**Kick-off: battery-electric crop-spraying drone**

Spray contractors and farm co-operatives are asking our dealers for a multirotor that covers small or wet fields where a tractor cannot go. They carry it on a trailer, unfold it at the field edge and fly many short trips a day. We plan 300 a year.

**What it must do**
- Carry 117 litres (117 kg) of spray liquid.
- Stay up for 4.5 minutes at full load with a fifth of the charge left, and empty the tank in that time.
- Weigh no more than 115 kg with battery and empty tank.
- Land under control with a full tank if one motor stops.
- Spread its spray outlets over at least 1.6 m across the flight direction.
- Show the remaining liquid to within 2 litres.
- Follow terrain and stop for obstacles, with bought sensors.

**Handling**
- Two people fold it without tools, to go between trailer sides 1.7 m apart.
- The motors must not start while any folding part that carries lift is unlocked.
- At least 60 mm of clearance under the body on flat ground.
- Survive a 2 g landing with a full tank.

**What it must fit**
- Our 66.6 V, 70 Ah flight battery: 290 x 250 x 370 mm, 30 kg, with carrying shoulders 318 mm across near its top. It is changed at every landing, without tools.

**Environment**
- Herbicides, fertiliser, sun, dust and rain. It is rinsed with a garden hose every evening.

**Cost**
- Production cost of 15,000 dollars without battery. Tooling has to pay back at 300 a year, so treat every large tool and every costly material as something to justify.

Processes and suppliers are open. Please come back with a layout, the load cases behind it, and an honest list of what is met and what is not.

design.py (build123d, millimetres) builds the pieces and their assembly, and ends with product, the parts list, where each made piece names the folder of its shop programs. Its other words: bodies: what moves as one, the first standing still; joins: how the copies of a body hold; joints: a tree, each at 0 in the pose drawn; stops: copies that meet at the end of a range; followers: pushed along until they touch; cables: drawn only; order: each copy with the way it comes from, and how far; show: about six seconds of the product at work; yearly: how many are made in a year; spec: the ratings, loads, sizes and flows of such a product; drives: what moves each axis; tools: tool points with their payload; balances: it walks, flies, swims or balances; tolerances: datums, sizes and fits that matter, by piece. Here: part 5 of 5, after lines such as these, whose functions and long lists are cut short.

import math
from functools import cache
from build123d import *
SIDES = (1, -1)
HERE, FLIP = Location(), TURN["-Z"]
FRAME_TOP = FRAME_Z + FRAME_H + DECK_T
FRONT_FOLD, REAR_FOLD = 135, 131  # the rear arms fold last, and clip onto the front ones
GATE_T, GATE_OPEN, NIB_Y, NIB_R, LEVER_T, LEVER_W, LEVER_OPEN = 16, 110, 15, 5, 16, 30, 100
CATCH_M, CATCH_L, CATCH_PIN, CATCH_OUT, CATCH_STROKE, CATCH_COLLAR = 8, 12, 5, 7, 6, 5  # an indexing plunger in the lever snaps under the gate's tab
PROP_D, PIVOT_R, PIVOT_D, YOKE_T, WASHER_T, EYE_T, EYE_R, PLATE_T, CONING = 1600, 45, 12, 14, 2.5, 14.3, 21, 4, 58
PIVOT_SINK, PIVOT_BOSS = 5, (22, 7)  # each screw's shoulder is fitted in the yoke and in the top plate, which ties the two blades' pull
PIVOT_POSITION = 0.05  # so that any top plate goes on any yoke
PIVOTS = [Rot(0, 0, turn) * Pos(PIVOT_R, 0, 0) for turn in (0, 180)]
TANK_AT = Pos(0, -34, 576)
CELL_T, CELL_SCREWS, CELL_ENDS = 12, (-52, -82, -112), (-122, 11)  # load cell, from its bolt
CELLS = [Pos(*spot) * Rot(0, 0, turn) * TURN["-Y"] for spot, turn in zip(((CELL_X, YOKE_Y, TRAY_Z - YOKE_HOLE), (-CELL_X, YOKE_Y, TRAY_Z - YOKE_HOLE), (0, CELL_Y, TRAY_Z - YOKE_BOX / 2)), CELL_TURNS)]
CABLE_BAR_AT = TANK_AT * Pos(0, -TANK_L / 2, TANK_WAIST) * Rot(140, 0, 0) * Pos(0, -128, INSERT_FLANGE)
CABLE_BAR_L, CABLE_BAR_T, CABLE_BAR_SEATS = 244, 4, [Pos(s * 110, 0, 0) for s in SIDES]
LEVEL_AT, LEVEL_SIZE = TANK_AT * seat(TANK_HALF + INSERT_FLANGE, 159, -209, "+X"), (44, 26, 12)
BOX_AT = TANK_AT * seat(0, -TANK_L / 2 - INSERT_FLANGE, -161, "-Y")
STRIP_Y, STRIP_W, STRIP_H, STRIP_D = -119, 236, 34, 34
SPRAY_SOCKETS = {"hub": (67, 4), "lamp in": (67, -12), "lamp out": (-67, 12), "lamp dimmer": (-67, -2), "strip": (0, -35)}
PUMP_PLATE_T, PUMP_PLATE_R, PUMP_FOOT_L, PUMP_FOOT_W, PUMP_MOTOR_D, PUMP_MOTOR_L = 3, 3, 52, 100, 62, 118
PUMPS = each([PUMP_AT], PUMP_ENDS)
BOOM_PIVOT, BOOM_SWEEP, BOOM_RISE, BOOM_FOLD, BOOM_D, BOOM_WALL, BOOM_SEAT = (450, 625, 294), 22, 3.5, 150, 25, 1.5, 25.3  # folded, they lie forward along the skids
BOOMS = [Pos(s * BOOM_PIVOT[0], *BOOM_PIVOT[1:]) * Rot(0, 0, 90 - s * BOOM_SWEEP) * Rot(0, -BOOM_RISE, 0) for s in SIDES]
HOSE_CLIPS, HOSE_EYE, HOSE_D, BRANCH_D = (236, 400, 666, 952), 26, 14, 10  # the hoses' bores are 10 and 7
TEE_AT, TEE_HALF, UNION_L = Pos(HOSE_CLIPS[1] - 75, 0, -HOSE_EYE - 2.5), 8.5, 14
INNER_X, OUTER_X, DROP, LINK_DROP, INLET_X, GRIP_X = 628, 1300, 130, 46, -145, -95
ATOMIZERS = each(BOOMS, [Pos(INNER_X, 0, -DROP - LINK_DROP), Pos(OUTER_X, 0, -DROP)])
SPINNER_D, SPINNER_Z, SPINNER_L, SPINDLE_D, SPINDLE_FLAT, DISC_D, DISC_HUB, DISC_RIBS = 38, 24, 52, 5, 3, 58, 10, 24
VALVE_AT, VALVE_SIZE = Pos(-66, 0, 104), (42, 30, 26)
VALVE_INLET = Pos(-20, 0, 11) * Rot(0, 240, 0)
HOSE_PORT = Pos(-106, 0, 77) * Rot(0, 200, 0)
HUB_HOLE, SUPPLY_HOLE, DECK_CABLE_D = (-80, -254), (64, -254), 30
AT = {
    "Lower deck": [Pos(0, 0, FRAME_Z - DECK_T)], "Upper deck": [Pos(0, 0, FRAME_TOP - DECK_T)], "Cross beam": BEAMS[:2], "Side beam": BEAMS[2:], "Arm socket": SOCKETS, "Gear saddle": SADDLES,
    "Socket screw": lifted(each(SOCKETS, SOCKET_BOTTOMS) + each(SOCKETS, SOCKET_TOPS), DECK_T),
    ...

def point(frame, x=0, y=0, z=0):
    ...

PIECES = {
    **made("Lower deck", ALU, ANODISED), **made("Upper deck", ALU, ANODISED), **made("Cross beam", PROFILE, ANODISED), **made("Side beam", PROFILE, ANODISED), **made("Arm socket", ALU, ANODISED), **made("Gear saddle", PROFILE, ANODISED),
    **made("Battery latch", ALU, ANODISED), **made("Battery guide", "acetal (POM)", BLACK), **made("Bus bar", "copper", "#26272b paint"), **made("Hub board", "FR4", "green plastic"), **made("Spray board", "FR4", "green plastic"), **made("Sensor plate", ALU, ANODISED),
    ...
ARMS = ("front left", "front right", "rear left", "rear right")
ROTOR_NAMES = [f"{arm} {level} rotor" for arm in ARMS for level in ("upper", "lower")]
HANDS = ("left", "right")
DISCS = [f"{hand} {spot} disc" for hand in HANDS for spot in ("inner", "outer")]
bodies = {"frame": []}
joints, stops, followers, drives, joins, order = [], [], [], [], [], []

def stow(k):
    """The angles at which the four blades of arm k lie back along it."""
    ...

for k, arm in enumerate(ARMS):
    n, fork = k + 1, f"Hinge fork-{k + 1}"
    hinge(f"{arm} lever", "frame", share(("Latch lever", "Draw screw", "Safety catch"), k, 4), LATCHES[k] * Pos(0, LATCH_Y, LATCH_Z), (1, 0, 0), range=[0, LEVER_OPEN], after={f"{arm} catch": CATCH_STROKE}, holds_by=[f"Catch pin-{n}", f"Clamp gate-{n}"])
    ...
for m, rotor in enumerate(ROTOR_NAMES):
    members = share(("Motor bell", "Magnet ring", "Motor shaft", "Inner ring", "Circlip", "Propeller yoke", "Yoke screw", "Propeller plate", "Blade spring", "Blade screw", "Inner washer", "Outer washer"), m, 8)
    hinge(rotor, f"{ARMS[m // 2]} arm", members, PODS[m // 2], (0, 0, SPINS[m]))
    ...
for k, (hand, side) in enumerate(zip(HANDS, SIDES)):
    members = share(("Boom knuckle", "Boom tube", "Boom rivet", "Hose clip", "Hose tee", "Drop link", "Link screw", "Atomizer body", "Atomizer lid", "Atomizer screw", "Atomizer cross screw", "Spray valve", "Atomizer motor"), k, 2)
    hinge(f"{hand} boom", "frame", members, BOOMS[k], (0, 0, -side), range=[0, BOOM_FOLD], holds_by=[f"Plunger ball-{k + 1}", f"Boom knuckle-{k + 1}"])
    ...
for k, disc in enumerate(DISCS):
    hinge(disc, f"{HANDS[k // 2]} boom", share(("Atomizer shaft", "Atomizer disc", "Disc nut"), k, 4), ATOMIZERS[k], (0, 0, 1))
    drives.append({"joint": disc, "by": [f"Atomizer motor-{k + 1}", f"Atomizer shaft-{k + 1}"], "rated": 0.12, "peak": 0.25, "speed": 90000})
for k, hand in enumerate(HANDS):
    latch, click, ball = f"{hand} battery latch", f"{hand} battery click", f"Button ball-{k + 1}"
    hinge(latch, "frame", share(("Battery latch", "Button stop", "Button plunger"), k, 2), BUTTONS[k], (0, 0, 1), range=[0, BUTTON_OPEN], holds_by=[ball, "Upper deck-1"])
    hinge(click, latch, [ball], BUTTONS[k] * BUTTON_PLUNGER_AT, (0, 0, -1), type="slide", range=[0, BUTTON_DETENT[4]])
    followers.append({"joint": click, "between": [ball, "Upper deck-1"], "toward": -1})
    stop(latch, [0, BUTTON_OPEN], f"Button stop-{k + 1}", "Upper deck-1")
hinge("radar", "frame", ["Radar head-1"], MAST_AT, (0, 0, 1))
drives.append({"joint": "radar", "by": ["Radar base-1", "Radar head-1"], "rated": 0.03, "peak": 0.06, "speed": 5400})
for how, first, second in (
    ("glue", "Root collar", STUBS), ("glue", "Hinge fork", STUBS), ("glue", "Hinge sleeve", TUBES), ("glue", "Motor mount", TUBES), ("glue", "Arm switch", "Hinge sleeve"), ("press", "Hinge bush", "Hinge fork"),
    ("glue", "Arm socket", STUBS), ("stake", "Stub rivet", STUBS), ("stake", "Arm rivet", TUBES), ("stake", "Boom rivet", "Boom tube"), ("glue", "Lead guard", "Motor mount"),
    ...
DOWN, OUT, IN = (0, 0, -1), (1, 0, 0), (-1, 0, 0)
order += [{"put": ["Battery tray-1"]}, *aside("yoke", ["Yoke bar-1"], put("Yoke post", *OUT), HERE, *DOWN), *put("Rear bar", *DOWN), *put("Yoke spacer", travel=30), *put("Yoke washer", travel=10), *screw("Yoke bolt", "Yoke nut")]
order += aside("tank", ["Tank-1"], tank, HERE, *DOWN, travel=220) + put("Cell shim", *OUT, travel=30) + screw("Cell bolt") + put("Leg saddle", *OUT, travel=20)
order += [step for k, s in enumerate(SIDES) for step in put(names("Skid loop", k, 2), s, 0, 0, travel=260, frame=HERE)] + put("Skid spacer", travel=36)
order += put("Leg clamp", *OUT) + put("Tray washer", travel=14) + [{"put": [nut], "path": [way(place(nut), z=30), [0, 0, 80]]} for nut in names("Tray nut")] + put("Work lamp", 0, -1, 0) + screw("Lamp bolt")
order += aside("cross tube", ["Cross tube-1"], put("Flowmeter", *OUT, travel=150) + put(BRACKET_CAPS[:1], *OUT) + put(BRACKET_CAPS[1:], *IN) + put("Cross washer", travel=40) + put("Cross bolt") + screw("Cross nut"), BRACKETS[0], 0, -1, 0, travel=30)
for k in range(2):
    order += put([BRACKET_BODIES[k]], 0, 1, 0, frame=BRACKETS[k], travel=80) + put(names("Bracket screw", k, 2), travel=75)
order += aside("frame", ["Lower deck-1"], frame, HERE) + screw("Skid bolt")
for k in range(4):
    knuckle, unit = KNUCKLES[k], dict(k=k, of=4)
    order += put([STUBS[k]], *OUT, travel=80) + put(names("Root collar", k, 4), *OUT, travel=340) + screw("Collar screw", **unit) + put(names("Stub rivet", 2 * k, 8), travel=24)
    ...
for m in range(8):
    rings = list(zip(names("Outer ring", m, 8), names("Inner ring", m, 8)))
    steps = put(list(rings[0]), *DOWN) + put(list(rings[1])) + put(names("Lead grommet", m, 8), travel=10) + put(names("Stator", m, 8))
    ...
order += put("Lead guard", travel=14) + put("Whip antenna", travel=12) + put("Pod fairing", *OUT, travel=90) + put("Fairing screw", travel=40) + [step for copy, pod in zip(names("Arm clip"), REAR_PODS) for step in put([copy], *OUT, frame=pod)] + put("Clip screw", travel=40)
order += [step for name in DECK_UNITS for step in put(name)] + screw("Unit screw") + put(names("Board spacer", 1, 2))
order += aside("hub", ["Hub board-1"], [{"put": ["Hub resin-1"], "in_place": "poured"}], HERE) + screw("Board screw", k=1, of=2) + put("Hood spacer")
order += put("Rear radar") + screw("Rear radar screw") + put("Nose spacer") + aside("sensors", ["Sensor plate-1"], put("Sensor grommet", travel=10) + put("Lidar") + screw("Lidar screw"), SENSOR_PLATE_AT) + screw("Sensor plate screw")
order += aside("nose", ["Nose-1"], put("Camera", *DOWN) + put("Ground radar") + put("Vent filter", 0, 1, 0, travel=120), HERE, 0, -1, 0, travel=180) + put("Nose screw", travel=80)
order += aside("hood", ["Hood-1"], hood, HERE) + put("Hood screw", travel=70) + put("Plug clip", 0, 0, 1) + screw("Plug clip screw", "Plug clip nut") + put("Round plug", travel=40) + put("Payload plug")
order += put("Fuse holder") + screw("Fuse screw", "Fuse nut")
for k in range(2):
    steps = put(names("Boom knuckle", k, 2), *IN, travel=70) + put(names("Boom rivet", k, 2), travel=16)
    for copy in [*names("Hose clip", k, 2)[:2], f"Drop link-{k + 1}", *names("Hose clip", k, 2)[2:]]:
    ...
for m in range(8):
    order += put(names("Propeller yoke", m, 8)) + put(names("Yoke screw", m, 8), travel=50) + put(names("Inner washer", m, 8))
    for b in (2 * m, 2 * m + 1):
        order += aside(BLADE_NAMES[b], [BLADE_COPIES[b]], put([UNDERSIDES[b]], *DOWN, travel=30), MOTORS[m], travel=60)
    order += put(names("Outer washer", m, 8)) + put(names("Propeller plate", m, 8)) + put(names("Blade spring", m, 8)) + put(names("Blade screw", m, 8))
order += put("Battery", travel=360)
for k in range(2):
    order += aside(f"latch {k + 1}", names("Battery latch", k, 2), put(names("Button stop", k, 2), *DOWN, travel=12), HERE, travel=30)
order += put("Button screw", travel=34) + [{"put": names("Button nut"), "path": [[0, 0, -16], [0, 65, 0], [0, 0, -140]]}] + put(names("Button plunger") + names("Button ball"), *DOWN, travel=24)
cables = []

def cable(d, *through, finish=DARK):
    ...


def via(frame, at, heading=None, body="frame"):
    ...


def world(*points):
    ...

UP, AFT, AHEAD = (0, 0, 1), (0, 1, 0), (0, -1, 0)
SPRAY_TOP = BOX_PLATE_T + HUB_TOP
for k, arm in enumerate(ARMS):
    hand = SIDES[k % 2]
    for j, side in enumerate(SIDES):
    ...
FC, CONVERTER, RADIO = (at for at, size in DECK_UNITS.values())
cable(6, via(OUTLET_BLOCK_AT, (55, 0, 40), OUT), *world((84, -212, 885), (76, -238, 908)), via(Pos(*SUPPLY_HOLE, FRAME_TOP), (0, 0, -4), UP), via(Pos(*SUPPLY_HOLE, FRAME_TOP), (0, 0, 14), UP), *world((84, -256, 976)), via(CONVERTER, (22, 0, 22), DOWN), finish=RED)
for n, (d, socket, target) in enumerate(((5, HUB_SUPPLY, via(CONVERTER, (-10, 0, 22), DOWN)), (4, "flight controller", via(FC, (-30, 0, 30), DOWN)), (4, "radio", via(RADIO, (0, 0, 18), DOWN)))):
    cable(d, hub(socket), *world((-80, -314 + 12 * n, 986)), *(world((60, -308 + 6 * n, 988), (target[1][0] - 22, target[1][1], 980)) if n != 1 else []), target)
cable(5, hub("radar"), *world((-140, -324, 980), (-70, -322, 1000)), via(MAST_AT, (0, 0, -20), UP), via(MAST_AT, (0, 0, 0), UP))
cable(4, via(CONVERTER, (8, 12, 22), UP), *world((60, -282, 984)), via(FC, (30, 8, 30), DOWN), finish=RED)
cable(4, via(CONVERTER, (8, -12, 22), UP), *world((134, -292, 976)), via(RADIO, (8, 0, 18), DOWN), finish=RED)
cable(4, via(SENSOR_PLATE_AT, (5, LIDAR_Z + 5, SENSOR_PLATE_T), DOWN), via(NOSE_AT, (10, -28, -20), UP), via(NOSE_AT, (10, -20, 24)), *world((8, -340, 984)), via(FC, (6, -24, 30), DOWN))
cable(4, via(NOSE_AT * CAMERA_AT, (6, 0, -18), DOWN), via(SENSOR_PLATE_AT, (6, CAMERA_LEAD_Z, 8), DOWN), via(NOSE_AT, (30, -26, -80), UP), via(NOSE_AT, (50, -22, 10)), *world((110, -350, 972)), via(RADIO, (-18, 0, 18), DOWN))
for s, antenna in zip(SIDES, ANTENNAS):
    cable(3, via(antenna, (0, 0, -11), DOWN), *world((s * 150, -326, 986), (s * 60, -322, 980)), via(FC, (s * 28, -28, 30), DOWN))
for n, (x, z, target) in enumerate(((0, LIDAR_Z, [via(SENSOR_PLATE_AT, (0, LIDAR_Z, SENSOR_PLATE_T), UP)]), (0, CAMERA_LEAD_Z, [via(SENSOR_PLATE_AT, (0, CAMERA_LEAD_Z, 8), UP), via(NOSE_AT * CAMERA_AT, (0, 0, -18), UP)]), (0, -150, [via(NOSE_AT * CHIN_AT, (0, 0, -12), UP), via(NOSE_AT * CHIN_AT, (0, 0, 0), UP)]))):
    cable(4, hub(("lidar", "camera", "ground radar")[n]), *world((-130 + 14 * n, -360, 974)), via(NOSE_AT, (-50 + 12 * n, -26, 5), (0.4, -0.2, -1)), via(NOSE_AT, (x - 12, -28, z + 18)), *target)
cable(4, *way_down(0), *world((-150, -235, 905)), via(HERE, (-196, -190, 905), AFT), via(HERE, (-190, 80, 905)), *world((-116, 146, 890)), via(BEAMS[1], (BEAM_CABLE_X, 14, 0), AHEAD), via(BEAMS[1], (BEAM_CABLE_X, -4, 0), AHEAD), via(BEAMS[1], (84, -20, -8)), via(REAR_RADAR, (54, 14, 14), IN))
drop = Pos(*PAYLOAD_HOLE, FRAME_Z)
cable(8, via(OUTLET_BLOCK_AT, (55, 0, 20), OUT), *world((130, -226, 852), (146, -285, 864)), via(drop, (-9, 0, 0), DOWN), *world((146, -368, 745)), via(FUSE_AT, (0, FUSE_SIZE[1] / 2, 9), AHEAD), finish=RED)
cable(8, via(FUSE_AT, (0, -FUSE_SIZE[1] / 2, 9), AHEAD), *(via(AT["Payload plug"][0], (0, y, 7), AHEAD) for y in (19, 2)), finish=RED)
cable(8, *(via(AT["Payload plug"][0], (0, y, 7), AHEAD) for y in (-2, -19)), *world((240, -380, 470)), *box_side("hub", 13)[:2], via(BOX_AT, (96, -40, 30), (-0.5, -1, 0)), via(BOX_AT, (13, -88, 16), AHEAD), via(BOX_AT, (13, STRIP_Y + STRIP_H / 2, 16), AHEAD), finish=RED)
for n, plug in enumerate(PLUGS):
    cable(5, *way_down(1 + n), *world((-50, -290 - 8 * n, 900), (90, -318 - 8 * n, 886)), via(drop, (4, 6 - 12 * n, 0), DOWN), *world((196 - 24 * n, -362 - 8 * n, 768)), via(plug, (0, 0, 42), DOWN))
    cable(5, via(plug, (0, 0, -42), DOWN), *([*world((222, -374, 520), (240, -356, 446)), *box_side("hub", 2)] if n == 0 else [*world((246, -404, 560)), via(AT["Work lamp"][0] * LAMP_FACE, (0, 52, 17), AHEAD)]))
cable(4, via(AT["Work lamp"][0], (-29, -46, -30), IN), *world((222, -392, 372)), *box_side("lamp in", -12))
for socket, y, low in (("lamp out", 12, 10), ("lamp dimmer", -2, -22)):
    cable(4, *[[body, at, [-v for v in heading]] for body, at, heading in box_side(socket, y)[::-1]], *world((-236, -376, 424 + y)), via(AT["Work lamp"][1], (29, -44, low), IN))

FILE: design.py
for s, whip in zip(SIDES, AT["Whip antenna"]):
    cable(3, via(whip, (-7, 0, 20), IN), *world((s * 250, -352, 790), (190 if s > 0 else -120, -335, 796)), via(drop, (12, 6 * s, -8), UP), via(drop, (12, 6 * s, 30), UP), *world((90, -270, 900)), via(Pos(*SUPPLY_HOLE, FRAME_TOP), (-3 + 3 * s, -5.5, -4), UP), via(Pos(*SUPPLY_HOLE, FRAME_TOP), (-3 + 3 * s, -5.5, 16), UP), *world((110, -270, 982)), via(RADIO, (18, 10 * s, 18), DOWN))

# From the spray board and its connector strip to load cells, pumps, flowmeter and booms
cable(10, via(BOX_AT, (*SPRAY_SOCKETS["strip"], SPRAY_TOP + 3), (0, -0.6, 1)), via(BOX_AT, (0, -58, 34), AHEAD), via(BOX_AT, (0, -90, 16), AHEAD), via(BOX_AT, (0, STRIP_Y + STRIP_H / 2, 16), AHEAD))


def from_strip(x, x_bar):
    return [via(BOX_AT, (x, STRIP_Y - STRIP_H / 2, 20), AHEAD), via(CABLE_BAR_AT, (x_bar, 0, CABLE_BAR_T + 5), AHEAD), via(HERE, (x_bar, -172, 186), (0, 1, -0.3))]


for s, cell, pump in zip(SIDES, CELLS, PUMPS):
    cable(4, via(BOX_AT, (s * 96, STRIP_Y - STRIP_H / 2, 26), AHEAD), *world((s * 150, -322, 252), (s * 290, -322, 270), (s * 346, -258, 288)), *(via(cell, (0, CELL_ENDS[0] - below, CELL_T / 2), AFT) for below in (30, 0)))
    cable(5, *from_strip(s * 84, s * 98), *world((s * 135, -110, 160)), via(HERE, (s * 140, -28 - PUMP_MOTOR_D / 2, 140), AFT))
cable(4, *from_strip(-12, -48), *world((-92, -112, 176), (-104, 40, 180), (-40, 190, 206), (0, 280, 315)), via(CELLS[2], (0, CELL_ENDS[0], CELL_T / 2), AFT))
METER = AT["Flowmeter"][0]
cable(4, *from_strip(12, 48), *world((92, -112, 176), (104, 40, 180), (140, 290, 250)), via(METER, (0, -28, 30), AFT))
cable(4, *from_strip(28, 60), *world((104, -116, 176), (200, 20, 186), (340, 125, 276)), via(LEVEL_AT, (LEVEL_SIZE[0] / 2, 10, 7), IN))

for k, s in enumerate(SIDES):
    boom, body = BOOMS[k], f"{HANDS[k]} boom"
    port = lambda way: via(METER, (way * (28 + UNION_L), -13 * s, 40), OUT)
    eye = lambda n, z, y=0: via(boom, (HOSE_CLIPS[n], y, z), OUT, body)
    cable(HOSE_D, via(AT["Hose barb"][k], (0, 0, 6 + UNION_L), UP), *world((s * 30, 190, 150), (50 - 10 * s, 340 - 14 * s, 270)), port(-1))
    slack = world((252, 446, 274), (330, 600, 112)) if s > 0 else world((240, 470, 290), (120, 520, 270), (-80, 520, 190), (-270, 560, 112))
    tee = lambda way, y: via(boom * TEE_AT, (way * (8 + UNION_L), y, 0), OUT, body)
    cable(HOSE_D, port(1), *slack, via(boom, (110, 0, -95), None, body), eye(0, -HOSE_EYE - 2.5), tee(-1, 0))
    for a, at in enumerate(ATOMIZERS[2 * k:2 * k + 2]):
        enter = lambda x: [via(at * HOSE_PORT, (x + 26, 0, 42), None, body), via(at * HOSE_PORT, (x, 0, 4), DOWN, body)]
        around = lambda y, z: [via(boom, (INNER_X + x, y, z), OUT, body) for x in (-180, -70)]
        lane = s * (4.4 * a - 2.2)
        wire = [*from_strip(s * (56 - 16 * a), s * (84 - 14 * a)), *world(*((s * (x - 6 * a), y, z) for x, y, z in ((136, -100, 188), (196, 120, 196), (276, 440, 180), (406, 610, 196)))), via(boom, (110, lane, -70), None, body), eye(0, -18.8, lane), via(boom * TEE_AT, (0, lane, 11.5), OUT, body)]
        under = lambda z: via(boom, (HOSE_CLIPS[1], -6 * s, z), (1, 0, -1), body)
        if a == 0:
            hose, wire = [tee(1, -TEE_HALF * s), under(-58)], [*wire, under(-48)]
        else:
            hose, wire = [tee(1, TEE_HALF * s), eye(1, -30), *around(s * 38, -24), eye(2, -30), eye(3, -30)], [*wire, eye(1, -18.5), *around(s * 34, -14), eye(2, -18.5), eye(3, -18.5)]
        cable(BRANCH_D, *hose, *enter(3), via(AT["Spray valve"][2 * k + a] * VALVE_INLET, (0, 0, UNION_L), DOWN, body))
        cable(4, *wire, *enter(-6), via(at, (-70, 0, 85), OUT, body), via(at, (-28, 0, 88), OUT, body), via(at, (-6, 0, SPINNER_Z + SPINNER_L), None, body))
        cable(3, via(at, (8, 0, SPINNER_Z + SPINNER_L), UP, body), via(at, (2, 0, 100), None, body), via(at, (-22, 0, 110), None, body), via(at * VALVE_AT, (VALVE_SIZE[0] / 2, 0, 6), IN, body))
        for y in (2.6, -2.6):  # two feed tubes of 4 mm bore lead past the motor onto the disc
            cable(5, via(at * VALVE_AT, (VALVE_SIZE[0] / 2, y, -6), OUT, body), via(at, (-21.6, y, 76), DOWN, body), via(at, (-21.6, y, 26), DOWN, body), via(at, (-14, y, 9), None, body))

RUNNING = ROTOR_NAMES + DISCS + [f"{hand} pump" for hand in HANDS] + ["radar"]

product = {
    "name": "Coaxial crop spraying drone",
    "yearly": 300,
    "pieces": PIECES,
    "bodies": bodies,
    "joins": joins,
    "joints": joints,
    "stops": stops,
    "followers": followers,
    "drives": drives,
    "tools": [{"on": "Tank-1", "at": point(TANK_AT, z=-180), "payload_kg": 117}],
    "balances": True,
    "tolerances": {"together": [["Upper deck", "Arm socket"], ["Lower deck", "Arm socket"]],
                   **{name: {"features": [{"at": point(pivot, z=z), "d": PIVOT_D, "size": "H7", "position": PIVOT_POSITION} for pivot in PIVOTS]} for name, z in (("Propeller yoke", YOKE_T - PIVOT_SINK / 2), ("Propeller plate", PLATE_T / 2))}},
    "cables": cables,
    "order": order,
    "show": [{"move": {name: 1080 for name in RUNNING}, "seconds": 2, "steady": True},
             {"move": {**{name: angle + 1080 * (name in RUNNING) for k in range(4) for name, angle in stow(k).items()}, **{f"{arm} catch": CATCH_STROKE for arm in ARMS}}, "seconds": 1},
             {"move": {f"{arm} lever": LEVER_OPEN for arm in ARMS}, "seconds": 0.4},
             {"move": {f"{arm} gate": GATE_OPEN for arm in ARMS}, "seconds": 0.4},
             {"move": {**{f"{arm} arm": FRONT_FOLD for arm in ARMS[:2]}, **{f"{hand} boom": BOOM_FOLD for hand in HANDS}}, "seconds": 1.2},
             {"move": {f"{arm} arm": REAR_FOLD for arm in ARMS[2:]}, "seconds": 1.2}],
    "spec": {"grams": 115000, "volts": 66.6},
}
